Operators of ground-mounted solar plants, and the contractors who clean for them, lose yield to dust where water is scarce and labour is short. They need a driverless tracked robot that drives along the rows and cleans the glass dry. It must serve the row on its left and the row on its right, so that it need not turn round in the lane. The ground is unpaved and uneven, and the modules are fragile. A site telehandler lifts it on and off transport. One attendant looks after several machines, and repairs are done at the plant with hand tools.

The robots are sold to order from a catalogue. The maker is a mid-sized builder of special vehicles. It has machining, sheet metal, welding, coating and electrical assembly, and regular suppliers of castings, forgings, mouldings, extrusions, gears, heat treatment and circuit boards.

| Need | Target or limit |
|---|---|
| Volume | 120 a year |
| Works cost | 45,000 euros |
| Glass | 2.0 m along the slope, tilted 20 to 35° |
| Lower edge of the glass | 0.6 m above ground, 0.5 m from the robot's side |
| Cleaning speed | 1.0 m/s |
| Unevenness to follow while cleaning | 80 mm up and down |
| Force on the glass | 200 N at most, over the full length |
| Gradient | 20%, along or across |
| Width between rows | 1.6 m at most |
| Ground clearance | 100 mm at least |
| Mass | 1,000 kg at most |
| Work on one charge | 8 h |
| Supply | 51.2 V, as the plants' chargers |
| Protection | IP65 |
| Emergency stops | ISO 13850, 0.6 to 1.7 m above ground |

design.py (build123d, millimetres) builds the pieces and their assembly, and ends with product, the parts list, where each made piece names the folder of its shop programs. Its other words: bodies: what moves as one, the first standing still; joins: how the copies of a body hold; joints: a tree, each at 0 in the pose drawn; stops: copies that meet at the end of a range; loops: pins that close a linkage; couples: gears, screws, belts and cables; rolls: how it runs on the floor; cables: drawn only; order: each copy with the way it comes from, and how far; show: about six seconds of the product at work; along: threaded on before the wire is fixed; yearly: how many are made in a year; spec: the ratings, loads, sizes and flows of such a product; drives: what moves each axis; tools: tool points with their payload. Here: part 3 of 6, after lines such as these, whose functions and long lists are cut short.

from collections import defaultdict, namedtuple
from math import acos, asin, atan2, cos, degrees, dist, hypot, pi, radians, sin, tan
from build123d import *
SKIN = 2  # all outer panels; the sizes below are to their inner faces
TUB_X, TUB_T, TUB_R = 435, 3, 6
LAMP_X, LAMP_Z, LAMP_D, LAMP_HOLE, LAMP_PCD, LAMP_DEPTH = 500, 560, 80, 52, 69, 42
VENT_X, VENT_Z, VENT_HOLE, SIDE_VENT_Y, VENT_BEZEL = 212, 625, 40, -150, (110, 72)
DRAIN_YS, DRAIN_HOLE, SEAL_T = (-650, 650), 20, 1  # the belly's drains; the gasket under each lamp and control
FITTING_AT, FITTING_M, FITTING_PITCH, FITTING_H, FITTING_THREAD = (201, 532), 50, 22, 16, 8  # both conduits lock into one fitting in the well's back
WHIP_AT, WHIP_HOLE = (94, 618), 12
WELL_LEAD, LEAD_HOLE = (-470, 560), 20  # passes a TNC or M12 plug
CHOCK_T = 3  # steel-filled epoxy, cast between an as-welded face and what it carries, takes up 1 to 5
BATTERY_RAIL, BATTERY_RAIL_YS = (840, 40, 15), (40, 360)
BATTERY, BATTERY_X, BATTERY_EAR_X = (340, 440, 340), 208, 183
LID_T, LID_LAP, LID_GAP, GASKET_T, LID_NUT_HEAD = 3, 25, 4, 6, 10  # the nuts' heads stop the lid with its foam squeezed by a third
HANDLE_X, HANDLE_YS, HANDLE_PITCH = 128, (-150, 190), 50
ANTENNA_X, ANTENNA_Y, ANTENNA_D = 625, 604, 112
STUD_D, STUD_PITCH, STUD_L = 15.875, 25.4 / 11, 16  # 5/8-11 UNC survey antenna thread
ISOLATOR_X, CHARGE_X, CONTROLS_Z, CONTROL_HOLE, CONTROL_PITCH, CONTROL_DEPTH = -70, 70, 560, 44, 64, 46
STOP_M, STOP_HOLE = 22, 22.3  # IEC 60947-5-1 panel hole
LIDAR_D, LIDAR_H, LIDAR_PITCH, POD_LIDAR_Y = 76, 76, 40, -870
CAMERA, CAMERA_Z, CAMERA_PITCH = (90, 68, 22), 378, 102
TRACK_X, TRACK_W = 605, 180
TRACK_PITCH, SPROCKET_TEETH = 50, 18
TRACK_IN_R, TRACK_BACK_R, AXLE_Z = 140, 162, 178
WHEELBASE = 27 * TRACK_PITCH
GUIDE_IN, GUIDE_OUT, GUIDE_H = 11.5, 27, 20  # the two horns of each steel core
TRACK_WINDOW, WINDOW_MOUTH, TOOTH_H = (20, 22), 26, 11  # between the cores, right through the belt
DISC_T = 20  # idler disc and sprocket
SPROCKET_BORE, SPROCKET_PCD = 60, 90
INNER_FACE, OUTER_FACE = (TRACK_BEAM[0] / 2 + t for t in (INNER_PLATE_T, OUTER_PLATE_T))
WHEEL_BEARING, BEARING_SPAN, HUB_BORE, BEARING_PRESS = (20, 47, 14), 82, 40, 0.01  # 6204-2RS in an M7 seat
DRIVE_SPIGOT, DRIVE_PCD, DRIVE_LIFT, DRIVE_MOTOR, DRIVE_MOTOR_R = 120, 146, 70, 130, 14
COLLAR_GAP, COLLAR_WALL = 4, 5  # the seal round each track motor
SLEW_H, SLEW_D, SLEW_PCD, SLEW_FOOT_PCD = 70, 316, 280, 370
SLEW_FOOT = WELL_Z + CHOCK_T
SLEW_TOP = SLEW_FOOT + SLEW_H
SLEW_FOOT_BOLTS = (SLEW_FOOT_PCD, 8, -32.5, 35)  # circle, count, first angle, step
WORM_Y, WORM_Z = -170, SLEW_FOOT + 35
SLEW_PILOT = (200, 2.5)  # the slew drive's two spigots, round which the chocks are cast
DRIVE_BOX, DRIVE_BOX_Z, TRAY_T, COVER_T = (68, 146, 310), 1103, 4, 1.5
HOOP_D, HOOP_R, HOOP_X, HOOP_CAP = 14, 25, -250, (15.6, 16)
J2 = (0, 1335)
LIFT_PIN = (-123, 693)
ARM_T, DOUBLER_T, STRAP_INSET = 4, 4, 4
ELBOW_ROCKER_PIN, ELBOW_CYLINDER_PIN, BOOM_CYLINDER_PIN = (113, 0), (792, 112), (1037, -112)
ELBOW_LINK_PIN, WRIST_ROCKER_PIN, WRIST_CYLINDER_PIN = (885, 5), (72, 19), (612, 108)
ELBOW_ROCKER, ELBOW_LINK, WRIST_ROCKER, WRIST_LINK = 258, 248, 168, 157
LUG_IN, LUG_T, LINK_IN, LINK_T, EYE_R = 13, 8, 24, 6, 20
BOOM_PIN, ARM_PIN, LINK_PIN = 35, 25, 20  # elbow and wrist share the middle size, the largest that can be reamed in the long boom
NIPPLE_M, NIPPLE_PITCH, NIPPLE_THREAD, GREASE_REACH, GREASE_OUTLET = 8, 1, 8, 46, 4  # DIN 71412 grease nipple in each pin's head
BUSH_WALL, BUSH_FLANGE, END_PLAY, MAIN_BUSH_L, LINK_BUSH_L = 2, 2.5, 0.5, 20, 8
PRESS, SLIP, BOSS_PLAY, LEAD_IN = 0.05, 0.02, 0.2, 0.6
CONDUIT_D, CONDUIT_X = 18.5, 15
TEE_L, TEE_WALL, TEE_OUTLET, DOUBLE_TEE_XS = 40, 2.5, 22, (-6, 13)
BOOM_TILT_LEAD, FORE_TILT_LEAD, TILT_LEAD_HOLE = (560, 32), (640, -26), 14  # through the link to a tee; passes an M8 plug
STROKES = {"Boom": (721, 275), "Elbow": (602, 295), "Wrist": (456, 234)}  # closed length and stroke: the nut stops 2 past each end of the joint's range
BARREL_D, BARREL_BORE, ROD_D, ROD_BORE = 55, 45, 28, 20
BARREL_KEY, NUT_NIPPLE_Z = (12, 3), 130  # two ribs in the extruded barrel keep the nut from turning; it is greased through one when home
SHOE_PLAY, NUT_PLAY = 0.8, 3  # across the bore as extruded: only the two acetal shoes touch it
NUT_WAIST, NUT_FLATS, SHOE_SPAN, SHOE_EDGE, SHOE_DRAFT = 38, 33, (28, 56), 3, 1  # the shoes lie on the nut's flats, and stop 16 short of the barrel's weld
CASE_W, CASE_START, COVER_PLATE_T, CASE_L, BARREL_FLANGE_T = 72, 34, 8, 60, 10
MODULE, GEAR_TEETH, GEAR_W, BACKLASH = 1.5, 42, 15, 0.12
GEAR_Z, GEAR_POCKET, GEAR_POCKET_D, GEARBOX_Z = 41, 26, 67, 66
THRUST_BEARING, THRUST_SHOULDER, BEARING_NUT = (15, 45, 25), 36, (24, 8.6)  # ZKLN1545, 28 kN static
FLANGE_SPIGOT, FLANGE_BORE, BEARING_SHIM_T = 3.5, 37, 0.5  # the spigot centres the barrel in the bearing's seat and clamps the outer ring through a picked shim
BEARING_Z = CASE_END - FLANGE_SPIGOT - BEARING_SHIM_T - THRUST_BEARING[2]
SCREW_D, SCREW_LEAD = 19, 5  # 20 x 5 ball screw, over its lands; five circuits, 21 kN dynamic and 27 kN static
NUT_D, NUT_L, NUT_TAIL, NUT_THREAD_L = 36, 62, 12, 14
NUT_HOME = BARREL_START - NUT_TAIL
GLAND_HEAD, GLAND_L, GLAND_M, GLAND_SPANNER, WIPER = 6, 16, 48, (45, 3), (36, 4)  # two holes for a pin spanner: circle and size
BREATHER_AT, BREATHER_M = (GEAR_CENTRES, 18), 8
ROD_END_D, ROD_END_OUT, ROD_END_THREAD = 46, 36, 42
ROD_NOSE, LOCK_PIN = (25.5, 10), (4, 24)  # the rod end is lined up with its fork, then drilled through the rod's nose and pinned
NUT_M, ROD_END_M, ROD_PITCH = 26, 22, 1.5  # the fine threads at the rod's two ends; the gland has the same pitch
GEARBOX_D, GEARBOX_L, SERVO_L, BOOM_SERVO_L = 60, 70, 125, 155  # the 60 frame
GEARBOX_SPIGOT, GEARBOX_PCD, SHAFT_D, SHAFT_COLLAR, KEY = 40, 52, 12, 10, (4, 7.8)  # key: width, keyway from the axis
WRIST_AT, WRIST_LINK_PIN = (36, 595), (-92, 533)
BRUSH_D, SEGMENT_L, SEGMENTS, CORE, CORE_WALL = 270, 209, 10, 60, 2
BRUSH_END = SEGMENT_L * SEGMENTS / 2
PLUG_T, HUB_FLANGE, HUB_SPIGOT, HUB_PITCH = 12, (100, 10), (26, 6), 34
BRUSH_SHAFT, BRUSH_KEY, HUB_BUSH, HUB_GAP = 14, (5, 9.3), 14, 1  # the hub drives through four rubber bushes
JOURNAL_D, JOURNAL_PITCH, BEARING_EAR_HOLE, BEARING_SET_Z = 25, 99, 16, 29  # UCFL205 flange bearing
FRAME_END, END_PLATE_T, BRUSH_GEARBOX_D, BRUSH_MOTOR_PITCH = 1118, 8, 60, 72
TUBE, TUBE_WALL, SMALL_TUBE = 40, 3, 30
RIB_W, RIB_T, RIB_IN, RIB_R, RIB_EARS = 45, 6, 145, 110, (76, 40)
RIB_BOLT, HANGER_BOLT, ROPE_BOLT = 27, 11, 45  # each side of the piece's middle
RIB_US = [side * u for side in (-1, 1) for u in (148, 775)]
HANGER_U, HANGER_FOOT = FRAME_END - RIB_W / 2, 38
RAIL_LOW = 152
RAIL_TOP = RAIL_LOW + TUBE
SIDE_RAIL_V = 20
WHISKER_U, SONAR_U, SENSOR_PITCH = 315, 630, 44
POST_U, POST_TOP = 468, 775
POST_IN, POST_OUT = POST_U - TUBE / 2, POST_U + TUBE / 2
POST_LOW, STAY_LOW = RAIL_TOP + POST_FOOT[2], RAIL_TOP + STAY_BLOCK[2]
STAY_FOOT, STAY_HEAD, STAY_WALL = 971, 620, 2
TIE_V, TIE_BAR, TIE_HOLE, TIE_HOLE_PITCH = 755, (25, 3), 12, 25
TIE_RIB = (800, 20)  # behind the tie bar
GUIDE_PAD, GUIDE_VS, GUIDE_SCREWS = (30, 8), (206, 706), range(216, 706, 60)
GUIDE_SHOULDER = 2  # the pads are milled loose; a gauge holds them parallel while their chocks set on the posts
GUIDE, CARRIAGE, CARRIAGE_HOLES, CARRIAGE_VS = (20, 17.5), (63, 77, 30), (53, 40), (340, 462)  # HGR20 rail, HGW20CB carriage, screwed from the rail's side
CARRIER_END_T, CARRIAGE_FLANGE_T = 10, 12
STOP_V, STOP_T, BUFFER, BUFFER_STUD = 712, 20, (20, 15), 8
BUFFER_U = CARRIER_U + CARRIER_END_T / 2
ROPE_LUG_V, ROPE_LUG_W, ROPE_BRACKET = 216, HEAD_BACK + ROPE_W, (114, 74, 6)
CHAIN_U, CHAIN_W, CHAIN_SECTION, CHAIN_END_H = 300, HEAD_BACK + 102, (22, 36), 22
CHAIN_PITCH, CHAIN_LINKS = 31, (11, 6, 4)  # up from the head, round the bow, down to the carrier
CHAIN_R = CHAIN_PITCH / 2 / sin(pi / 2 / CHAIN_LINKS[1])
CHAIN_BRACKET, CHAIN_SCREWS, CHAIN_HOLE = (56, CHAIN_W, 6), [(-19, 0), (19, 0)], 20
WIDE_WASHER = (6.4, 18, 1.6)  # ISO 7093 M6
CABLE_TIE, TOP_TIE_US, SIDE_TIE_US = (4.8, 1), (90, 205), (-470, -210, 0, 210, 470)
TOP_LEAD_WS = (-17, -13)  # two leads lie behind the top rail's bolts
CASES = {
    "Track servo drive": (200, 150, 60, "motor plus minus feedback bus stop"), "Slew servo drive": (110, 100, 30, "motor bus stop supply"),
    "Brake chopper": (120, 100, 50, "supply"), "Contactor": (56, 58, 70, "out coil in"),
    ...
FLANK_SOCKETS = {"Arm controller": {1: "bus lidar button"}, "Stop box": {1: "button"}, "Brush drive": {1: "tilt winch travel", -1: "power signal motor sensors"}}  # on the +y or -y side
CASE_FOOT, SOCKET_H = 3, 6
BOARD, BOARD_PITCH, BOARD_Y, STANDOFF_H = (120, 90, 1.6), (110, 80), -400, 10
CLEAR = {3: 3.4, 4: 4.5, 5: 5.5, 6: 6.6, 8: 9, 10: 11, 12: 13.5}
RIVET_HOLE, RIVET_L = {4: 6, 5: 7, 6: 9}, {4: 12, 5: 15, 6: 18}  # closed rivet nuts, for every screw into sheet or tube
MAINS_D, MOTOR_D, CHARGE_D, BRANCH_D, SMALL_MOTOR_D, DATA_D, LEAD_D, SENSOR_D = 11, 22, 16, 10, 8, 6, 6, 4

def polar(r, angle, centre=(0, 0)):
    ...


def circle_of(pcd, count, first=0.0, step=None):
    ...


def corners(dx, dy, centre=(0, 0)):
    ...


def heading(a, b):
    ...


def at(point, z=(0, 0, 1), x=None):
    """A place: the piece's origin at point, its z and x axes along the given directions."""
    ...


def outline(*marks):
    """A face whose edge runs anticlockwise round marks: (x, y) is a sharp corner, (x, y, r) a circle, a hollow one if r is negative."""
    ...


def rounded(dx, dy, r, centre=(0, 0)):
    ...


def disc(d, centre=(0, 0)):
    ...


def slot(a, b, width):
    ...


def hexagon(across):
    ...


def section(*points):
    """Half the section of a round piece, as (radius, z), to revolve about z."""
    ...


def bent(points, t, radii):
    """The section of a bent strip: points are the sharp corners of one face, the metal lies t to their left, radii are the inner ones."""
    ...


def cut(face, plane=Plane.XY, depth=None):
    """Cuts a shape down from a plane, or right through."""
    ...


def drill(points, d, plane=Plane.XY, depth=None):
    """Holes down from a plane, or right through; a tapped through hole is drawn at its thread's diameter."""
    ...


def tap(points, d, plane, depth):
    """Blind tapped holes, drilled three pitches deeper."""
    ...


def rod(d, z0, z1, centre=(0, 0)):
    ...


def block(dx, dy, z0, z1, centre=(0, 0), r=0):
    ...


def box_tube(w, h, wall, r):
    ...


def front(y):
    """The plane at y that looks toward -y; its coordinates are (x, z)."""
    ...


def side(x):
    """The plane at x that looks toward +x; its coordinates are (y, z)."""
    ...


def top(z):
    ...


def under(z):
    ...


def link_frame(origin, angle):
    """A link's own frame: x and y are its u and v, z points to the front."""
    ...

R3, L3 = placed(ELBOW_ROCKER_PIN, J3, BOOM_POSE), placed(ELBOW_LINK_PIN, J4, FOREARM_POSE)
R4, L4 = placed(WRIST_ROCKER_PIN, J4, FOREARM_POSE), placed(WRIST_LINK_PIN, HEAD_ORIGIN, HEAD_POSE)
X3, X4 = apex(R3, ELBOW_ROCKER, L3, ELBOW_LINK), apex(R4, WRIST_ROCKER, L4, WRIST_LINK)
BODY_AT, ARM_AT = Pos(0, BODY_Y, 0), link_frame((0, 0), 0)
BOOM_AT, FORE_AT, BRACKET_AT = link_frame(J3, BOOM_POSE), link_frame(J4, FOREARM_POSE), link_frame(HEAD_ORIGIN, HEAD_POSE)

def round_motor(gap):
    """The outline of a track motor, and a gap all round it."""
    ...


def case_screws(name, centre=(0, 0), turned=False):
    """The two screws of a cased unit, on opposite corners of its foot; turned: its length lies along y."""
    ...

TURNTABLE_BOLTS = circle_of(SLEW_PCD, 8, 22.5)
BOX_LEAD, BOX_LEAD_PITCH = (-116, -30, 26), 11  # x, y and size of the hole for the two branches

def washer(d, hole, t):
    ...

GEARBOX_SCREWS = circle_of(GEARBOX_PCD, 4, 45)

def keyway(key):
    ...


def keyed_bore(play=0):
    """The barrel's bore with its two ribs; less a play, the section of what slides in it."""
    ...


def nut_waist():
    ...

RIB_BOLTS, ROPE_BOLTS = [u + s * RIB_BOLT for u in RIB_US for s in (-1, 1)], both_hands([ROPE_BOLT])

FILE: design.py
def guide_post(inner_wall):  # along z from its foot; x is the head's u
    with BuildPart() as post:
        extrude(box_tube(TUBE, TUBE, TUBE_WALL, 0), POST_TOP - TUBE_WALL - POST_LOW)
        drill([(0, TIE_V - POST_LOW)], RIVET_HOLE[6], front(TUBE / 2 - TUBE_WALL), TUBE_WALL)
        drill([(0, v - POST_LOW) for v in GUIDE_SCREWS], RIVET_HOLE[5], side(inner_wall), TUBE_WALL)
    return post.part


def make_post():
    return guide_post(TUBE_WALL - TUBE / 2)


def make_left_post():
    return guide_post(TUBE / 2)


def make_post_cap():  # keeps the rain out
    with BuildPart() as cap:
        extrude(rounded(TUBE, TUBE, 1), TUBE_WALL)
    return cap.part


def make_guide_pad():  # x is the head's v
    (wide, t), length, middle = GUIDE_PAD, GUIDE_VS[1] - GUIDE_VS[0], sum(GUIDE_VS) / 2
    with BuildPart() as pad:
        extrude(rounded(length, wide, 0, (middle, 0)), t + GUIDE_SHOULDER)
        cut(rounded(length, wide, 0, (middle, (GUIDE[0] - wide) / 2)), top(t + GUIDE_SHOULDER), GUIDE_SHOULDER)
        drill([(v, 0) for v in GUIDE_SCREWS], CLEAR[5])
    return pad.part


STAY_L = hypot(STAY_FOOT - POST_OUT, STAY_HEAD - STAY_LOW)
STAY_SLOPE = degrees(atan2(STAY_HEAD - STAY_LOW, STAY_FOOT - POST_OUT))


def make_stay():  # along z from its block to the post; x looks up and outward
    with BuildPart() as stay:
        extrude(top(-SMALL_TUBE) * box_tube(SMALL_TUBE, SMALL_TUBE, STAY_WALL, 0), STAY_L + 2 * SMALL_TUBE)
        split(bisect_by=Plane((0, 0, 0), z_dir=(cos(radians(STAY_SLOPE)), 0, sin(radians(STAY_SLOPE)))))
        split(bisect_by=Plane((0, 0, STAY_L), z_dir=(sin(radians(STAY_SLOPE)), 0, -cos(radians(STAY_SLOPE)))))
    return stay.part


def make_post_gusset():
    with BuildPart() as gusset:
        extrude(outline((0, 0), (46, 0), (46, 8), (10, 82), (0, 82)), END_PLATE_T)
    return gusset.part


def make_stop_bracket():
    with BuildPart() as bracket:
        extrude(outline((0, 0), (0, 44), (-16, 44), (-62, 12), (-62, 0)), STOP_T)
        tap([(BUFFER_U - POST_IN, STOP_T / 2)], 6, front(0), 12)
    return bracket.part


def make_rope_lug():
    eye = ROPE_LUG_V - RAIL_TOP - ROPE_BRACKET[2]
    with BuildPart() as lug:
        extrude(outline((-34, 0), (34, 0), (34, 6), (0, eye, 14), (-34, 6)), END_PLATE_T)
        drill([(0, eye)], 8.4)
    return lug.part


def make_rope_bracket():  # lies on the top rail, and carries the rope's lug in front of it, under the winch
    with BuildPart() as bracket:
        extrude(rounded(*ROPE_BRACKET[:2], 4, (0, (ROPE_BRACKET[1] - TUBE) / 2)), ROPE_BRACKET[2])
        drill([(u, 0) for u in ROPE_BOLTS], CLEAR[6])
    return bracket.part


def make_tie_bar():
    with BuildPart() as bar:
        extrude(rounded(2 * POST_OUT, TIE_BAR[0], 2), TIE_BAR[1])
        drill([(k * TIE_HOLE_PITCH, 0) for k in range(-17, 18)], TIE_HOLE)
        drill([(s * POST_U, 0) for s in (-1, 1)], CLEAR[6])
    return bar.part


def make_tie_rib():
    with BuildPart() as rib:
        extrude(rounded(*TIE_RIB, 2), TIE_BAR[1])
    return rib.part


SENSOR_SCREWS = [s * u + t * SENSOR_PITCH / 2 for u in (WHISKER_U, SONAR_U) for s in (-1, 1) for t in (-1, 1)]


def side_rail(end):
    with BuildPart() as rail:
        extrude(box_tube(SMALL_TUBE, SMALL_TUBE, TUBE_WALL, 0), end, both=True)
        drill([(0, u) for u in SENSOR_SCREWS], RIVET_HOLE[4], side(SMALL_TUBE / 2), TUBE_WALL)
    return rail.part


def make_front_rail():
    return side_rail(FRAME_END)


def make_back_rail():
    return side_rail(max(RIB_US) + RIB_W / 2)


def make_hanger():  # along z up to the top rail; x is the head's u
    with BuildPart() as hanger:
        extrude(top(HANGER_FOOT) * rounded(RIB_W, SMALL_TUBE, 0), RAIL_LOW - HANGER_FOOT)
        tap([(s * HANGER_BOLT, 0) for s in (-1, 1)], 6, top(RAIL_LOW), 18)
    return hanger.part


def make_rib():
    low, high = SIDE_RAIL_V - SMALL_TUBE / 2 + 4, RAIL_LOW - RIB_T
    with BuildPart() as rib:
        extrude(bent([(-RIB_IN, low), (-RIB_IN, high), (RIB_IN, high), (RIB_IN, low)], RIB_T, RIB_R), RIB_W / 2, both=True)
        extrude(front(high) * rounded(*RIB_EARS[::-1], 6), -RIB_T)
        drill([(0, s * RIB_BOLT) for s in (-1, 1)], CLEAR[6], Plane.XZ)
    return rib.part


def end_plate(foot, holes):
    """In the head's w and v: a stem up the hanger, a seat round the brush's axis, and an arm out to the front rail."""
    out, low, high, stem = RIB_IN + RIB_T + SMALL_TUBE, SIDE_RAIL_V - SMALL_TUBE / 2, SIDE_RAIL_V + SMALL_TUBE / 2, TUBE / 2
    with BuildPart() as plate:
        extrude(outline((-45, 22 - foot, 22), (36, 22 - foot, 22), (out, low), (out, high), (stem + 40, 92, -40), (stem, RAIL_TOP), (-stem, RAIL_TOP), (-stem - 40, 100, -40), (-45, 28, 22)), END_PLATE_T)
        for points, d in holes:
            drill(points, d)
    return plate.part


def make_motor_plate():
    return end_plate(50, [([(0, 0)], BRUSH_GEARBOX_D + 0.3), (corners(BRUSH_MOTOR_PITCH, BRUSH_MOTOR_PITCH), 6)])


def make_bearing_plate():
    return end_plate(34, [([(s * JOURNAL_PITCH / 2, 0) for s in (-1, 1)], CLEAR[12])])


def make_brush_core():
    with BuildPart() as core:
        extrude(box_tube(CORE, CORE, CORE_WALL, 0), BRUSH_END, both=True)
    return core.part


def make_core_plug():
    with BuildPart() as plug:
        extrude(rounded(CORE - 2 * CORE_WALL - 0.2, CORE - 2 * CORE_WALL - 0.2, 2), PLUG_T)
        drill([(0, 0)], HUB_SPIGOT[0] + 0.3)
        drill(corners(HUB_PITCH, HUB_PITCH), 6)
    return plug.part


def hub_flange():
    spigot, rim = HUB_SPIGOT[0] / 2, HUB_FLANGE[0] / 2
    return [(spigot - LEAD_IN, -HUB_SPIGOT[1]), (spigot, LEAD_IN - HUB_SPIGOT[1]), (spigot, 0), (rim, 0), (rim, HUB_FLANGE[1])]


DRIVE_HUB_L = 22


def make_brush_hub():
    bore = BRUSH_SHAFT / 2
    with BuildPart() as hub:
        revolve(section((bore, -HUB_SPIGOT[1]), *hub_flange(), (15, HUB_FLANGE[1]), (15, DRIVE_HUB_L), (bore + LEAD_IN, DRIVE_HUB_L), (bore, DRIVE_HUB_L - LEAD_IN)), Axis.Z)
        cut(keyway(BRUSH_KEY))
        drill(corners(HUB_PITCH, HUB_PITCH), HUB_BUSH)
    return hub.part


def make_brush_journal():
    seat, end, shoulder = (JOURNAL_D - SLIP) / 2, FRAME_END - 2 - BRUSH_END, FRAME_END - 36 - BRUSH_END
    with BuildPart() as journal:
        revolve(section((0, -HUB_SPIGOT[1]), *hub_flange(), (15, HUB_FLANGE[1]), (15, shoulder), (seat, shoulder), (seat, end - 1), (seat - 1, end), (0, end)), Axis.Z)
        drill(corners(HUB_PITCH, HUB_PITCH), CLEAR[6])
    return journal.part


def make_io_board():
    with BuildPart() as board:
        extrude(rounded(*BOARD[:2], 0), BOARD[2])
        drill(corners(*BOARD_PITCH), 3.2)
    return board.part


# ---------------------------------------------------------------- bought pieces
SCREW_STANDARDS = {"Cap screw": "ISO4762", "Button screw": "ISO7380", "Hex bolt": "ISO4017"}
SCREW_HEADS = {"Cap screw": {3: (5.5, 3), 4: (7, 4), 5: (8.5, 5), 6: (10, 6), 8: (13, 8), 10: (16, 10), 12: (18, 12)},
               "Button screw": {4: (7.6, 2.2), 5: (9.5, 2.75), 6: (10.5, 3.3), 8: (14, 4.4)}, "Hex bolt": {6: (10, 4), 10: (16, 6.4), 12: (18, 7.5)}}


def screw_sizes(name):
    kind, size = name.split(" M")
    return (kind, *map(int, size.split("x")))


def make_screw(name):
    kind, d, length = screw_sizes(name)
    across, high = SCREW_HEADS[kind][d]
    with BuildPart() as screw:
        add(rod(d, -length, 0))
        if kind == "Hex bolt":
            extrude(hexagon(across), high)
        else:
            r = across / 2
            rim = [(r, high * 0.9), (r - high * 0.1, high)] if kind == "Cap screw" else [(r, high * 0.15), (r * 0.9, high * 0.4), (r * 0.4, high)]
            revolve(section((0, 0), (r, 0), *rim, (0, high)), Axis.Z)
            cut(hexagon(d * (0.8 if kind == "Cap screw" else 0.6)), top(high), high * 0.55)
    return screw.part


def nut(d, across, high, collar=0):
    with BuildPart() as piece:
        extrude(hexagon(across), high)
        if collar:
            add(rod(across * 0.94, high, high + collar))
        drill([(0, 0)], d)
    return piece.part


def make_lock_nut_m6():
    return nut(6, 10, 5.2, 1.8)


def make_lock_nut_m8():
    return nut(8, 13, 6.8, 2.4)


def make_lock_nut_m12():
    return nut(12, 18, 10.8, 3.6)


def make_thin_nut():
    return nut(12, 18, 6)


def make_jam_nut():
    return nut(10, 16, 5)


def make_rivet_nut(d, head=0):  # drawn without the bulge that setting raises behind the wall
    with BuildPart() as insert:
        add(rod(RIVET_HOLE[d], -RIVET_L[d], 0))
        if head:
            add(rod(LID_NUT_HEAD, 0, head))
        drill([(0, 0)], d, top(head), head + RIVET_L[d] - 2)
    return insert.part


def make_lid_nut():
    return make_rivet_nut(5, LID_GAP)


def plug_screw(d, length):
    with BuildPart() as screw:
        add(rod(d, -length, 0))
        cut(hexagon(d / 2), Plane.XY, 2.4)
    return screw.part


def make_set_screw():
    return plug_screw(6, 6)


def make_breather():
    return plug_screw(BREATHER_M, COVER_PLATE_T)


def make_grease_nipple():
    with BuildPart() as nipple:
        extrude(hexagon(9), 3)
        revolve(section((0, -5.5), (NIPPLE_M / 2, -5.5), (NIPPLE_M / 2, 0), (2.4, 3), (2.4, 5.5), (3.25, 7), (2.2, 9.5), (0, 9.5)), Axis.Z)
    return nipple.part


def make_standoff():
    with BuildPart() as standoff:
        extrude(hexagon(5.5), STANDOFF_H)
        add(rod(3, -6, 0))
        drill([(0, 0)], 3, top(STANDOFF_H), 6)
    return standoff.part


def ring(bore, d, length):
    return washer(d, bore, length)


def make_washer():
    return ring(13, 24, 2.5)

def make_wide_washer():
    return ring(*WIDE_WASHER)


def make_bearing_nut():
    return ring(THRUST_BEARING[0], *BEARING_NUT)


def make_bearing_shim():
    return ring(THRUST_SHOULDER, THRUST_BEARING[1], BEARING_SHIM_T)


def chock(shape, holes, d):
    with BuildPart() as resin:
        extrude(shape, CHOCK_T)
        drill(holes, d)
    return resin.part


def slew_foot():
    return disc(SLEW_FOOT_PCD + 30).cut(rounded(600, 200, 0, (0, WORM_Y - 64)))


def make_slew_chock():
    return chock(slew_foot().fuse(disc(SLEW_D)).cut(disc(SLEW_PILOT[0])), circle_of(*SLEW_FOOT_BOLTS), CLEAR[12])


def make_turntable_chock():
    return chock(disc(SLEW_RING_D).cut(disc(SLEW_PILOT[0])), TURNTABLE_BOLTS, CLEAR[12])


def make_pad_chock():
    return chock(rounded(GUIDE_VS[1] - GUIDE_VS[0], GUIDE_PAD[0], 0, (sum(GUIDE_VS) / 2, 0)), [(v, 0) for v in GUIDE_SCREWS], CLEAR[5])


def make_carriage_chock():
    return chock(rounded(CARRIAGE[0], CARRIAGE_HOLES[1] + 12, 0), corners(*CARRIAGE_HOLES), CLEAR[5])


def make_dowel(d, length):
    with BuildPart() as dowel:
        extrude(disc(d), length)
    return dowel.part


def make_wheel_bearing_inner():
    return ring(WHEEL_BEARING[0], 28.6, WHEEL_BEARING[2])


def make_wheel_bearing_outer():
    return ring(29.2, *WHEEL_BEARING[1:])


def make_thrust_bearing_inner():
    return ring(THRUST_BEARING[0], 29, THRUST_BEARING[2])


def make_thrust_bearing_outer():
    return ring(29.4, *THRUST_BEARING[1:])


def make_track():  # about the idler's axis, x toward the sprocket; a forged core lies in each rib, and the cords pass either side of the windows
    straight, wrap = WHEELBASE // TRACK_PITCH, SPROCKET_TEETH // 2

    def round_belt(phase):
        half = [Pos((k + phase) * TRACK_PITCH, 0) for k in range(straight)] + [Pos(WHEELBASE, 0) * Rot(0, 0, -180 * (k + phase) / wrap) for k in range(wrap)]
        return half + [Pos(WHEELBASE, 0) * Rot(0, 0, 180) * place for place in half]

    rib = Solid.make_loft([(front(v) * rounded(dx, dz, 0)).outer_wire() for v, dx, dz in ((TRACK_BACK_R - 3, 46, TRACK_W - 4), (AXLE_Z, 30, TRACK_W - 40))], ruled=True)
    lug = outline((-9, TRACK_IN_R - GUIDE_H), (9, TRACK_IN_R - GUIDE_H), (15, TRACK_IN_R + 2), (-15, TRACK_IN_R + 2))
    lugs = [Solid.extrude(top(z) * lug, (0, 0, GUIDE_OUT - GUIDE_IN)) for z in (GUIDE_IN, -GUIDE_OUT)]
    flank = [(WINDOW_MOUTH / 2, TRACK_IN_R - 2), (TRACK_WINDOW[0] / 2, TRACK_IN_R + TOOTH_H), (TRACK_WINDOW[0] / 2, AXLE_Z + 2)]
    window = Solid.extrude(top(-TRACK_WINDOW[1] / 2) * outline(*flank, *[(-x, y) for x, y in reversed(flank)]), (0, 0, TRACK_WINDOW[1]))
    with BuildPart() as track:
        extrude(slot((0, 0), (WHEELBASE, 0), 2 * TRACK_BACK_R).cut(slot((0, 0), (WHEELBASE, 0), 2 * TRACK_IN_R)), TRACK_W / 2, both=True)
        add([place * shape for place in round_belt(0) for shape in (rib, *lugs)])
        add([place * window for place in round_belt(0.5)], mode=Mode.SUBTRACT)
    return track.part


TRACK_MOTOR_END = -400
TRACK_MOTOR_PLUGS = [(0, DRIVE_LIFT + y, TRACK_MOTOR_END - 16) for y in (25, -25)]  # phases; brake and encoder


def make_track_gearmotor():  # z runs outboard from the middle of the track
    face, hull = -INNER_FACE, TUB_X - TRACK_X + 4
    with BuildPart() as drive:
        add([rod(DRIVE_SPIGOT, -120, -24.5), rod(170, face - 12, face)])
        extrude(top(hull) * slot((0, 0), (0, DRIVE_LIFT), DRIVE_SPIGOT + 16), -120 - hull)
        add([block(DRIVE_MOTOR, DRIVE_MOTOR, TRACK_MOTOR_END + 55, hull, (0, DRIVE_LIFT), DRIVE_MOTOR_R), rod(112, TRACK_MOTOR_END, TRACK_MOTOR_END + 55, (0, DRIVE_LIFT))])
        add([rod(d, z, TRACK_MOTOR_END, (x, y)) for d, (x, y, z) in zip((34, 18), TRACK_MOTOR_PLUGS)])
        add(block(16, DRIVE_MOTOR / 2, TRACK_MOTOR_END + 24, TRACK_MOTOR_END + 32, (0, DRIVE_LIFT + DRIVE_MOTOR / 4), 3))  # the brake's hand release
        drill([(0, 0)], 60.2, top(-24.5), 30)
        drill(circle_of(DRIVE_PCD, 6), 10, top(face), 12)
    return drive.part


def make_lashing_ring():  # lying folded, toward +x
    with BuildPart() as eye:
        extrude(top(3) * outline((0, -22, 7), (40, 0, 32), (0, 22, 7)), 13)
        cut(outline((9, -14, 3), (40, 0, 19), (9, 14, 3)))
        add(block(34, 26, 0, 19, (-9, 0), 3))
    return eye.part


def make_track_drive_flange():
    with BuildPart() as flange:
        add([rod(SPROCKET_BORE, -54, DISC_T / 2 - 2), rod(114, -24, -DISC_T / 2)])
        drill(circle_of(SPROCKET_PCD, 6), 10)
    return flange.part


SLEW_FOOT_T, SLEW_RING_D, WORM_HALF, SLEW_MOTOR_PLUG = 14, 304, 78, (0, 36, 180)


def make_slew_housing():
    with BuildPart() as housing:
        extrude(top(SLEW_FOOT) * slew_foot(), SLEW_FOOT_T)
        add([rod(SLEW_D, SLEW_FOOT, SLEW_TOP - 3), rod(SLEW_PILOT[0], SLEW_FOOT - SLEW_PILOT[1], SLEW_FOOT)])
        extrude(Plane.YZ * disc(66, (WORM_Y, WORM_Z)), WORM_HALF, both=True)
        drill([(0, 0)], SLEW_RING_D + 0.4, top(SLEW_TOP), 35)
        drill([(0, 0)], 180)
        drill(circle_of(*SLEW_FOOT_BOLTS), CLEAR[12])
    return housing.part


def make_slew_ring():
    with BuildPart() as slew:
        extrude(top(SLEW_TOP - 34.8) * disc(SLEW_RING_D), 34.8)
        add(rod(SLEW_PILOT[0], SLEW_TOP, SLEW_TOP + SLEW_PILOT[1]))
        drill([(0, 0)], 180)
        drill(TURNTABLE_BOLTS, 12, top(SLEW_TOP), 22)
    return slew.part


def make_slew_motor():
    with BuildPart() as motor:
        add([rod(GEARBOX_D, 0, 62), block(GEARBOX_D, GEARBOX_D, 62, 165, r=7), rod(56, 165, 195)])
        extrude(Plane.XZ * disc(16, (0, SLEW_MOTOR_PLUG[2])), -SLEW_MOTOR_PLUG[1])
    return motor.part


def make_gearbox():  # its face on z = 0, the shaft toward -z
    with BuildPart() as gearbox:
        add([rod(GEARBOX_SPIGOT - 0.03, -2, 0), rod(GEARBOX_D, 0, GEARBOX_L - 14), block(GEARBOX_D, GEARBOX_D, GEARBOX_L - 14, GEARBOX_L, r=4)])
        drill([(0, 0)], 15.1, under(-2), 20.1)
        drill(GEARBOX_SCREWS, 5, under(0), 12)
    return gearbox.part


SERVO_SOCKET, SERVO_SOCKET_M = (0, -GEARBOX_D / 2 - 6, GEARBOX_L + 14), 15
WINCH_SOCKET, WINCH_SOCKET_L, WINCH_PLUG_OUTLET = (-12, 0, GEARBOX_L + SERVO_L), 10, (0, 26, 25)  # on the motor's end, where no cheek stands before it


def servo_motor(length, socket):
    end = GEARBOX_L + length
    with BuildPart() as motor:
        add([block(GEARBOX_D, GEARBOX_D, GEARBOX_L, end - 30, r=6), block(GEARBOX_D - 2, GEARBOX_D - 2, end - 30, end, r=9), socket])
    return motor.part


def flank_socket():
    return Solid.make_cylinder(SERVO_SOCKET_M / 2, 10, Plane(SERVO_SOCKET, z_dir=(0, 1, 0)))


def make_servo_motor():
    return servo_motor(SERVO_L, flank_socket())


def make_boom_servo_motor():
    return servo_motor(BOOM_SERVO_L, flank_socket())


def make_winch_servo_motor():
    return servo_motor(SERVO_L, Pos(*WINCH_SOCKET) * rod(SERVO_SOCKET_M, 0, WINCH_SOCKET_L))


def make_winch_plug():  # angled, its cable toward +y
    _, reach, high = WINCH_PLUG_OUTLET
    with BuildPart() as plug:
        add([rod(21, 2, 15), rod(18, 15, high + 9)])
        extrude(Plane.XZ * disc(16, (0, high)), -reach)
        drill([(0, 0)], SERVO_SOCKET_M, top(WINCH_SOCKET_L), WINCH_SOCKET_L)
    return plug.part


def keyed_end(shoulder):
    """Adds the shaft end that carries a gear below a shoulder, with a parallel key, tapped M4."""
    end = shoulder - GEAR_W + 0.5
    r = SHAFT_D / 2 - 0.01
    revolve(section((0, end), (r - LEAD_IN, end), (r, end + LEAD_IN), (r, shoulder), (0, shoulder)), Axis.Z)
    add(block(KEY[1] - 0.2, KEY[0] - 0.02, end + 1, shoulder - 1, (KEY[1] / 2 - 0.1, 0)))
    drill([(0, 0)], 4, under(end), 11)


def make_gearbox_shaft():
    with BuildPart() as shaft:
        add(rod(15, -SHAFT_COLLAR, 18))
        keyed_end(-SHAFT_COLLAR)
    return shaft.part


def screw_end(name):
    return NUT_HOME + STROKES[name][1] + NUT_L - NUT_THREAD_L + 1


def ball_screw(name):  # one end machined for the ZKLN1545 bearing and the gear
    shoulder = BEARING_Z + THRUST_BEARING[2]
    with BuildPart() as screw:
        add([rod(THRUST_BEARING[0], GEAR_Z + GEAR_W, shoulder), rod(SCREW_D, shoulder, screw_end(name))])
        keyed_end(GEAR_Z + GEAR_W)
    return screw.part


def make_boom_ball_screw():
    return ball_screw("Boom")


def make_elbow_ball_screw():
    return ball_screw("Elbow")


def make_wrist_ball_screw():
    return ball_screw("Wrist")


def make_ball_nut():  # in a sleeve with two flats between slotted collars
    with BuildPart() as ball_nut:
        add(rod(NUT_D, 0, NUT_TAIL))
        for shape, low, high in ((keyed_bore(NUT_PLAY), NUT_TAIL, SHOE_SPAN[0]), (nut_waist(), *SHOE_SPAN), (keyed_bore(NUT_PLAY), SHOE_SPAN[1], NUT_L)):
            extrude(top(low) * shape, high - low)
        drill([(0, NUT_NIPPLE_Z - NUT_HOME)], GREASE_OUTLET, side(0), BARREL_D)
        drill([(0, 0)], SCREW_D + 0.1)
        drill([(0, 0)], NUT_M, top(NUT_L), NUT_THREAD_L)
    return ball_nut.part


def make_rod_end():  # the eye's axis along x, the shank toward -z
    with BuildPart() as eye:
        extrude(Plane.YZ * disc(ROD_END_D), 9, both=True)
        extrude(Plane.YZ * disc(30), LUG_IN - END_PLAY, both=True)
        revolve(section((0, -18), (8, -18), (ROD_END_M / 2, -30), (ROD_END_M / 2, -ROD_END_OUT - ROD_END_THREAD), (0, -ROD_END_OUT - ROD_END_THREAD)), Axis.Z)
        drill([(0, 0)], LINK_PIN, Plane.YZ)
        drill([(0, -ROD_END_OUT - ROD_NOSE[1] / 2)], LOCK_PIN[0], Plane.YZ)
    return eye.part


def make_wiper():  # oversize in its seat, undersize on the rod
    return ring(ROD_D - 0.8, WIPER[0] + 0.3, WIPER[1])


def guide_section(play):
    half = [(10 + play, -1), (10 + play, 7 + play), (7.5 + play, 9), (7.5 + play, 11), (10 + play, 13 - play), (10 + play, GUIDE[1] + play)]
    return outline(*half, *[(-x, z) for x, z in reversed(half)])


def make_guide_rail():
    with BuildPart() as rail:
        extrude(front(GUIDE_VS[1]) * guide_section(0), GUIDE_VS[1] - GUIDE_VS[0])
        split(bisect_by=Plane.XY)
        drill([(0, v) for v in GUIDE_SCREWS], CLEAR[5])
        drill([(0, v) for v in GUIDE_SCREWS], 9.5, top(GUIDE[1]), 8.5)
    return rail.part


def make_carriage():
    with BuildPart() as carriage:
        add([block(44, CARRIAGE[1], 4.6, CARRIAGE[2] - 1), block(CARRIAGE[0], 52, CARRIAGE[2] - CARRIAGE_FLANGE_T, CARRIAGE[2])])
        cut(guide_section(0.05), Plane.XZ)
        drill(corners(*CARRIAGE_HOLES), 6)
    return carriage.part


def make_buffer():
    with BuildPart() as buffer:
        revolve(section((0, -BUFFER_STUD), (3, -BUFFER_STUD), (3, 0), (BUFFER[0] / 2, 0), (BUFFER[0] / 2 - 1.5, BUFFER[1]), (0, BUFFER[1])), Axis.Z)
    return buffer.part


LOAD_CELL_TOP = 78


def make_load_cell():  # about its clevis bolt, z toward the rope
    with BuildPart() as cell:
        add([block(18, 19, -10, 26, r=2), rod(12, 26, 34), rod(24, 34, 56), rod(10, 56, LOAD_CELL_TOP)])
        cut(rounded(40, 27, 0, (0, 3)), front(-END_PLATE_T / 2 - 0.1), END_PLATE_T + 0.2)
        drill([(0, 0)], 8.2, Plane.XZ)
    return cell.part


CHAIN_ENDS = [(CHAIN_U - CHAIN_R, RAIL_TOP), (CHAIN_U + CHAIN_R, RAIL_TOP + (CHAIN_LINKS[0] - CHAIN_LINKS[2]) * CHAIN_PITCH)]


def chain_eye(x, neck, outer):
    """Adds one half of a lapped joint on both sides: the outer cheeks have the hole, the inner ones the hollow pin."""
    deep, wide = CHAIN_SECTION
    lap = wide / 2 - (1.4 if outer else 3)
    for turn in (Location(), Rot(180, 0, 0)):
        extrude([turn * (top(lap) * face) for face in (disc(deep, (x, 0)), rounded(abs(neck - x), deep - 4, 0, ((neck + x) / 2, 0)))], 1.4)
        add(turn * rod(12, lap, wide / 2, (x, 0)))
    drill([(x, 0)], 12.2 if outer else 9)


def make_chain_link():
    (deep, wide), middle = CHAIN_SECTION, CHAIN_PITCH / 2
    with BuildPart() as link:
        add(block(CHAIN_PITCH - deep - 0.6, deep, -wide / 2, wide / 2, (middle, 0)))
        cut(rounded(deep - 4, wide - 6, 0), Plane.YZ)
        chain_eye(0, middle, outer=False)
        chain_eye(CHAIN_PITCH, middle, outer=True)
    return link.part


def chain_end(outer):  # its foot on x = 0
    deep, wide = CHAIN_SECTION
    with BuildPart() as end:
        add([block(4, CHAIN_BRACKET[0] - 4, -wide / 2, wide / 2, (2, 0)), block(9, deep, -wide / 2, wide / 2, (4.5, 0))])
        cut(rounded(deep - 4, wide - 6, 0), Plane.YZ)
        drill(CHAIN_SCREWS, CLEAR[5], Plane.YZ)
        chain_eye(CHAIN_END_H, 4, outer)
    return end.part


def make_chain_foot():
    return chain_end(outer=True)


def make_chain_head():
    return chain_end(outer=False)


def make_brush_segment():  # each tuft of bristles is one tooth
    rows, tufts, r = 7, 20, BRUSH_D / 2
    step = 360 / tufts
    with BuildPart() as segment:
        add(rod(110, 0, SEGMENT_L))
        for row in range(rows):
            tips = [r - (0, 5, 2, 7)[(k * 3 + row) % 4] for k in range(tufts)]
            star = [p for k, tip in enumerate(tips) for p in (polar(r - 42, (k - 0.5) * step), polar(tip, (k - 0.27) * step), polar(tip, (k + 0.27) * step))]
            extrude(Pos(0, 0, SEGMENT_L * row / rows + 1) * Rot(0, 0, row * step * 0.4) * outline(*star), SEGMENT_L / rows - 2)
        cut(rounded(CORE + 0.3, CORE + 0.3, 0))
    return segment.part


BRUSH_GEARBOX_L = FRAME_END + END_PLATE_T - BRUSH_END - HUB_GAP - DRIVE_HUB_L - 3


def make_brush_gearbox():  # its flange's face on z = 0, the shaft toward +z
    with BuildPart() as gearbox:
        add([block(88, 88, -8, 0, r=8), rod(BRUSH_GEARBOX_D, 0, BRUSH_GEARBOX_L), block(GEARBOX_D, GEARBOX_D, -22, -8, r=6)])
        drill(corners(BRUSH_MOTOR_PITCH, BRUSH_MOTOR_PITCH), CLEAR[6])
        drill([(0, 0)], 18.1, top(BRUSH_GEARBOX_L), 20.1)
    return gearbox.part


BRUSH_MOTOR_END = -118  # a 400 W motor of the 60 frame is 96 long
BRUSH_MOTOR_PLUG = (0, 38, BRUSH_MOTOR_END + 24)


def make_brush_motor():
    with BuildPart() as motor:
        add([block(GEARBOX_D, GEARBOX_D, BRUSH_MOTOR_END + 14, -22, r=7), block(56, 56, BRUSH_MOTOR_END, BRUSH_MOTOR_END + 14, r=12)])
        extrude(Plane.XZ * disc(14, (0, BRUSH_MOTOR_PLUG[2])), -BRUSH_MOTOR_PLUG[1])
    return motor.part


def make_brush_shaft():
    start, end = BRUSH_GEARBOX_L + 3, BRUSH_GEARBOX_L + 30
    with BuildPart() as shaft:
        add([rod(18, BRUSH_GEARBOX_L - 20, start - 0.5), rod(BRUSH_SHAFT - 0.02, start - 0.5, end), block(BRUSH_KEY[1] - 0.3, BRUSH_KEY[0] - 0.02, start + 2, end - 2, (BRUSH_KEY[1] / 2 - 0.15, 0))])
    return shaft.part


def make_hub_bush():  # rubber bonded round a steel sleeve, which the screw clamps
    with BuildPart() as sleeve:
        add([rod(HUB_BUSH + 0.3, 0, HUB_FLANGE[1]), rod(10, -HUB_GAP, HUB_FLANGE[1] + HUB_GAP)])
        drill([(0, 0)], 6.2)
    return sleeve.part


def make_flange_bearing():
    with BuildPart() as housing:
        extrude(outline((-JOURNAL_PITCH / 2, 0, 15.5), (0, 0, 34), (JOURNAL_PITCH / 2, 0, 15.5), (0, 0, 34)), 14)
        add(rod(66, 14, 27))
        drill([(0, 0)], 34.2)
        drill([(s * JOURNAL_PITCH / 2, 0) for s in (-1, 1)], BEARING_EAR_HOLE)
    return housing.part


def bearing_set_screws(r):
    return [at((*polar(r, angle), BEARING_SET_Z), (*polar(1, angle), 0), (0, 0, 1)) for angle in (30, 150)]


def make_flange_bearing_insert():
    with BuildPart() as insert:
        extrude(disc(34), 34)
        drill([(0, 0)], JOURNAL_D)
        for place in bearing_set_screws(18):
            drill([(0, 0)], 6, Plane(place), 8)
    return insert.part


def sensor_foot():
    add(block(SENSOR_PITCH + 12, SMALL_TUBE - 6, 0, 3, r=3))
    drill([(s * SENSOR_PITCH / 2, 0) for s in (-1, 1)], CLEAR[4])


def make_whisker_switch():
    with BuildPart() as switch:
        sensor_foot()
        add(block(28, 58, 0, 24, (0, 4), 4))
        for d, v in ((16, -36), (7, -62), (4, -112)):
            extrude(Plane.XZ * disc(d, (0, 12)), -v)
    return switch.part


def make_sonar():
    with BuildPart() as sonar:
        sensor_foot()
        add(block(32, 42, 0, 22, (0, 4), 4))
        extrude(Plane.XZ * disc(18, (0, 11)), 27)
    return sonar.part


Socket = namedtuple("Socket", "at way d")


def sockets(name):
    """A cased unit's sockets by name: the middle of each one's face, the way it looks, and its size."""
    length, width, height, names = CASES[name]
    names, roof = names.split(), CASE_FOOT + height + SOCKET_H
    rows = [(names, 0, width / 4 * (len(names) > 6), roof, (0, 0, 1))]  # many sockets stand in a zigzag, so that each lead passes between the others
    rows += [(row.split(), s * (width / 2 + SOCKET_H), 0, CASE_FOOT + height / 2, (0, s, 0)) for s, row in FLANK_SOCKETS.get(name, {}).items()]
    return {label: Socket((length * ((k + 0.5) / len(row) - 0.5), y + zigzag * (-1) ** k, z), way, min((1.6 if zigzag else 0.9) * length / len(row), height / 2 + 4, 26))
            for row, y, zigzag, z, way in rows for k, label in enumerate(row)}


def make_cased(name):
    length, width, height, _ = CASES[name]
    with BuildPart() as unit:
        add([block(length + 26, width, 0, CASE_FOOT, r=4), block(length, width, CASE_FOOT, CASE_FOOT + height, r=3)])
        if min(length, width) >= 100:
            add([block(length + 2, 4, CASE_FOOT + height - 8, CASE_FOOT + height, (0, s * y)) for s in (-1, 1) for y in range(18, width // 2 - 6, 9)], mode=Mode.SUBTRACT)
        add([Solid.make_cylinder(d / 2, SOCKET_H + 8, Plane(face, z_dir=-Vector(way))) for face, way, d in sockets(name).values()])
        drill(case_screws(name), CLEAR[5])
    return unit.part


BATTERY_EARS = corners(2 * BATTERY_EAR_X, BATTERY_RAIL_YS[1] - BATTERY_RAIL_YS[0])
BATTERY_PLUG = (0, 170, BATTERY[2] + 16)


def make_battery():
    with BuildPart() as battery:
        add([block(*BATTERY[:2], 0, BATTERY[2], r=10), block(70, 40, BATTERY[2], BATTERY_PLUG[2], BATTERY_PLUG[:2], 6)])
        add([block(2 * BATTERY_EAR_X + 24, 40, 0, 4, (0, y), 5) for _, y in BATTERY_EARS[:2]])
        for y in (-110, 90):
            extrude(front(y) * bent([(-55, BATTERY[2] - 1), (-55, BATTERY[2] + 26), (55, BATTERY[2] + 26), (55, BATTERY[2] - 1)], 6, 8), 8, both=True)
        drill(BATTERY_EARS, CLEAR[8])
    return battery.part


def make_lamp():
    with BuildPart() as lamp:
        revolve(section((0, -LAMP_DEPTH), (22, -LAMP_DEPTH), (LAMP_HOLE / 2 - 0.5, -30), (LAMP_HOLE / 2 - 0.5, 0), (LAMP_D / 2, 0), (LAMP_D / 2, 4), (23, 4), (21, -4), (0, -4)), Axis.Z)
        drill(circle_of(LAMP_PCD, 3, 90), CLEAR[4])
    return lamp.part


def make_lamp_gasket():
    with BuildPart() as seal:
        extrude(disc(LAMP_D), SEAL_T)
        drill([(0, 0)], LAMP_HOLE)
        drill(circle_of(LAMP_PCD, 3, 90), CLEAR[4])
    return seal.part


def make_lamp_reflector():
    with BuildPart() as reflector:
        revolve(section((24, 4), (30, 4), (29, 8), (25, 8)), Axis.Z)
        add([block(52, 4, 4, 6), rod(41, -4, -1)])
        with Locations((-10, 0, 3), (10, 0, 3)):
            Sphere(7)
    return reflector.part


def make_lidar():
    r = LIDAR_D / 2
    with BuildPart() as lidar:
        revolve(section((0, 0), (r, 0), (r, 10), (r - 1, 11), (r - 1, LIDAR_H - 9), (r, LIDAR_H - 8), (r, LIDAR_H - 2), (r - 2, LIDAR_H), (0, LIDAR_H)), Axis.Z)
        drill(corners(LIDAR_PITCH, LIDAR_PITCH), 4, under(0), 9)
    return lidar.part


def make_camera():
    with BuildPart() as camera:
        add([block(*CAMERA[:2], 0, CAMERA[2], r=4), block(CAMERA_PITCH + 12, 16, 0, 3, r=3)])
        drill([(s * CAMERA_PITCH / 2, 0) for s in (-1, 1)], CLEAR[4])
    return camera.part


def make_camera_lens():
    with BuildPart() as lens:
        revolve(section((0, 0), (21, 0), (21, 9), (17, 9), (16, 5), (9, 8), (0, 9)), Axis.Z)
    return lens.part


def make_antenna():
    r = ANTENNA_D / 2
    with BuildPart() as antenna:
        revolve(section((0, 0), (17, 0), (22, 8), (r - 8, 15), (r, 18), (r, 22), (r - 8, 27), (r - 26, 33), (12, 36), (0, 36)), Axis.Z)
        drill([(0, 0)], STUD_D, under(0), STUD_L + 2)
    return antenna.part


def make_whip_aerial():  # its stud toward -z, the rod along y
    with BuildPart() as whip:
        add([rod(WHIP_HOLE, -12, 0), rod(18, 0, 24)])
        extrude(Plane.XZ * disc(11, (0, 15)), -45)
        extrude(Plane.XZ * disc(8, (0, 15)), -136)
    return whip.part


def make_vent():
    with BuildPart() as vent:
        revolve(section((0, -10), (VENT_HOLE / 2, -10), (VENT_HOLE / 2, 0), (29, 0), (29, 9), (25, 14), (0, 15)), Axis.Z)
    return vent.part


def make_vent_nut():
    return nut(VENT_HOLE, 46, 6)


def grommet(hole, lip, bore, centres=((0, 0),), t=SKIN):
    """A sealing grommet, drawn as it is stretched over its cables."""
    with BuildPart() as piece:
        revolve(section((0, -t - 2), (hole / 2 + 0.6, -t - 2), (hole / 2 + 0.6, -t), (hole / 2, -t), (hole / 2, 0), (hole / 2 + lip, 0), (hole / 2 + lip - 1, 4), (0, 4)), Axis.Z)
        drill(centres, bore)
    return piece.part


def make_conduit_fitting():  # each conduit ends in it, locked by teeth in its corrugations, and only its cores go on
    r = FITTING_M / 2
    with BuildPart() as fitting:
        revolve(section((0, -FITTING_THREAD), (r, -FITTING_THREAD), (r, 0), (r + 6, 0), (r + 6, 5), (r + 1, FITTING_H), (0, FITTING_H)), Axis.Z)
        drill(circle_of(FITTING_PITCH, 2), CONDUIT_D)
    return fitting.part


def make_fitting_nut():
    return nut(FITTING_M, 60, 6)


def make_cover_grommet():
    return grommet(LEAD_HOLE, 2, DATA_D, t=COVER_T)


def make_lead_grommet():
    return grommet(LEAD_HOLE, 2, DATA_D)


def make_well_grommet():
    return grommet(LEAD_HOLE, 2, SMALL_MOTOR_D)


def make_box_grommet():
    return grommet(BOX_LEAD[2], 3, BRANCH_D, circle_of(BOX_LEAD_PITCH, 2, 90), COVER_T)


def make_drain_valve():  # a rubber beak that lets water out and none in
    with BuildPart() as valve:
        add(grommet(DRAIN_HOLE, 3, 8, t=TUB_T))
        revolve(section((4, 4), (7, 4), (2, 18), (0.5, 18)), Axis.Z)
    return valve.part


LYING = CONDUIT_D / 2 + 0.1


def tee(outlets):  # along x round both conduits; each outlet is a socket toward +z, given by its place and its lead
    with BuildPart() as piece:
        extrude(Plane.YZ * slot((-LYING, 0), (LYING, 0), CONDUIT_D + 2 * TEE_WALL), TEE_L / 2, both=True)
        add([rod(d + 6, 0, TEE_OUTLET, (x, 0)) for x, d in outlets])
        cut(slot((-LYING, 0), (LYING, 0), CONDUIT_D), Plane.YZ)
        for x, d in outlets:
            drill([(x, 0)], d, top(TEE_OUTLET), TEE_OUTLET)
    return piece.part


def make_conduit_tee():
    return tee([(0, BRANCH_D)])


def make_double_tee():
    return tee(list(zip(DOUBLE_TEE_XS, (BRANCH_D, DATA_D))))


def make_hoop_cap():  # drawn as it is stretched over the rod
    r, length = HOOP_CAP[0] / 2, HOOP_CAP[1]
    return turned((HOOP_D / 2 - 0.1, 2 - length), (r, 2 - length), (r, 1), (r - 1, 2), (0, 2), (0, 0), (HOOP_D / 2 - 0.1, 0))


def make_barrel_tie():
    band, t = CABLE_TIE
    with BuildPart() as tie:
        extrude(disc(BARREL_D + 2 * t), band / 2, both=True)
        add(block(7, 8, -4, 4, (-BARREL_D / 2 - 3, 0)))
        drill([(0, 0)], BARREL_D)
    return tie.part


def cable_tie(wide, high, lead_xs=(0,)):  # round a bar and the leads that lie on its +y side
    (band, t), (a, b, c, d), leads = CABLE_TIE, corners(wide, high), [(x, (high + SENSOR_D) / 2) for x in lead_xs]
    with BuildPart() as tie:
        extrude(outline((*a, t), (*c, t), (*d, t), *[(*p, SENSOR_D / 2 + t) for p in leads], (*b, t)), band / 2, both=True)
        cut(outline(a, c, d, *[(*p, SENSOR_D / 2) for p in leads], b))
    return tie.part


def make_top_rail_tie():
    return cable_tie(TUBE, TUBE, [-w for w in TOP_LEAD_WS])


def make_side_rail_tie():
    return cable_tie(SMALL_TUBE, SMALL_TUBE)


def make_rib_tie():
    return cable_tie(RIB_W, RIB_T + 0.1)


def cable_bush(hole, t, flange):
    bore, seat = hole / 2 - 2, hole / 2 + 0.2
    with BuildPart() as piece:
        revolve(section((bore, -t), (seat - LEAD_IN, -t), (seat, 1 - t), (seat, 0), (seat + 2, 0), (seat + 2, flange), (bore, flange)), Axis.Z)
    return piece.part


def make_chain_grommet():
    return cable_bush(CHAIN_HOLE, CHAIN_BRACKET[2], 2)


def make_link_grommet():
    return cable_bush(TILT_LEAD_HOLE, ARM_T, 1)


def make_motor_collar():
    with BuildPart() as collar:
        for gap, low, high in ((COLLAR_GAP + 4, 0, 3), (COLLAR_GAP, -TUB_T, 0), (COLLAR_GAP + 0.8, -TUB_T - 3, -TUB_T)):
            extrude(top(low) * round_motor(gap), high - low)
        cut(round_motor(COLLAR_GAP - COLLAR_WALL))
    return collar.part


def make_lid_handle():
    with BuildPart() as handle:
        add([rod(12, 0, 12, (0, s * HANDLE_PITCH / 2)) for s in (-1, 1)])
        extrude(top(12) * slot((0, -HANDLE_PITCH / 2 - 8), (0, HANDLE_PITCH / 2 + 8), 14), 4)
        drill([(0, s * HANDLE_PITCH / 2) for s in (-1, 1)], 5, under(0), 10)
    return handle.part


def control_flange():
    return rounded(52, CONTROL_PITCH + 14, 8)


CONTROL_SCREWS = [(0, s * CONTROL_PITCH / 2) for s in (-1, 1)]


def panel_unit(*knob):
    with BuildPart() as unit:
        extrude(control_flange(), 3)
        add(rod(CONTROL_HOLE - 1, -CONTROL_DEPTH, 0))
        revolve(section((0, 3), *knob), Axis.Z)
        drill(CONTROL_SCREWS, CLEAR[4])
    return unit.part


def make_control_gasket():
    with BuildPart() as seal:
        extrude(control_flange(), SEAL_T)
        drill([(0, 0)], CONTROL_HOLE)
        drill(CONTROL_SCREWS, CLEAR[4])
    return seal.part


MUSHROOM = [(15, 0), (15, 12), (12, 20), (20, 22), (20, 28), (12, 33), (0, 34)]
PANEL_STEM = [(0, -CONTROL_DEPTH), (STOP_M / 2 - 1, -CONTROL_DEPTH), (STOP_M / 2 - 1, -12), (STOP_M / 2, -12), (STOP_M / 2, 0)]


def turned(*half):
    with BuildPart() as piece:
        revolve(section(*half), Axis.Z)
    return piece.part


def make_stop_button():
    return turned(*PANEL_STEM, *MUSHROOM)


def make_stop_box_knob():
    return turned((0, 0), *MUSHROOM)


def make_rear_sonar():
    return turned(*PANEL_STEM, (15, 0), (15, 4), (13, 6), (0, 6))


def make_stop_button_nut():
    return nut(STOP_M, 27, 5)


def make_isolator():
    return panel_unit((21, 3), (21, 12), (16, 14), (14, 30), (0, 30))


def make_charge_socket():
    return panel_unit((22, 3), (22, 20), (20, 22), (0, 22))


# ---------------------------------------------------------------- putting it together
PLACES, BODIES, JOINS, JOINTS, LOOPS, COUPLES, DRIVES, STOPS = defaultdict(list), defaultdict(list), [], [], [], [], [], []
UP, DOWN, RIGHT, LEFT, BACK, FRONT = (0, 0, 1), (0, 0, -1), (1, 0, 0), (-1, 0, 0), (0, 1, 0), (0, -1, 0)
FLIP = Rot(180, 0, 0)
SIDES = (-1, 1)

# Each pin of the arm: its kind, the body of its fork, and in that body's plane its place and the way to its stop.
PIN_SEATS = {seat: (piece, frame * Pos(*spot) * Rot(0, 0, way), body) for seat, piece, body, frame, spot, way in (
    ("boom", "Boom pin", "column", ARM_AT, J2, -90),
    ("boom rod", "Lug pin", "column", ARM_AT, LIFT_PIN, -45),
    ("boom cylinder", "Lug pin", "boom", BOOM_AT, BOOM_CYLINDER_PIN, 120),
    ("elbow", "Arm pin", "boom", BOOM_AT, (0, 0), 0),
    ("elbow rocker", "Long link pin", "boom", BOOM_AT, ELBOW_ROCKER_PIN, 0),
    ("elbow cylinder", "Lug pin", "boom", BOOM_AT, ELBOW_CYLINDER_PIN, -60),
    ("elbow link", "Short link pin", "forearm", FORE_AT, ELBOW_LINK_PIN, 180),
    ("elbow rod", "Apex pin", "elbow link", link_frame(L3, heading(L3, X3)), (ELBOW_LINK, 0), 180),
    ("wrist", "Arm pin", "carrier", BRACKET_AT, WRIST_AT, -90),
    ("wrist rocker", "Short link pin", "forearm", FORE_AT, WRIST_ROCKER_PIN, 0),
    ("wrist cylinder", "Lug pin", "forearm", FORE_AT, WRIST_CYLINDER_PIN, -60),
    ("wrist link", "Long link pin", "carrier", BRACKET_AT, WRIST_LINK_PIN, 0),
    ("wrist rod", "Apex pin", "wrist link", link_frame(L4, heading(L4, X4)), (WRIST_LINK, 0), 180))}


def numbers(vector):
    return tuple(round(v, 6) + 0.0 for v in vector)


def point(frame, p):
    return numbers((frame * Pos(*p)).position)


def direction(frame, v):
    return numbers((frame * Pos(*v)).position - frame.position)


def spots(plane, points):
    """Places on a plane, each with its z along the plane's normal."""
    return [Location(plane) * Pos(*p) for p in points]
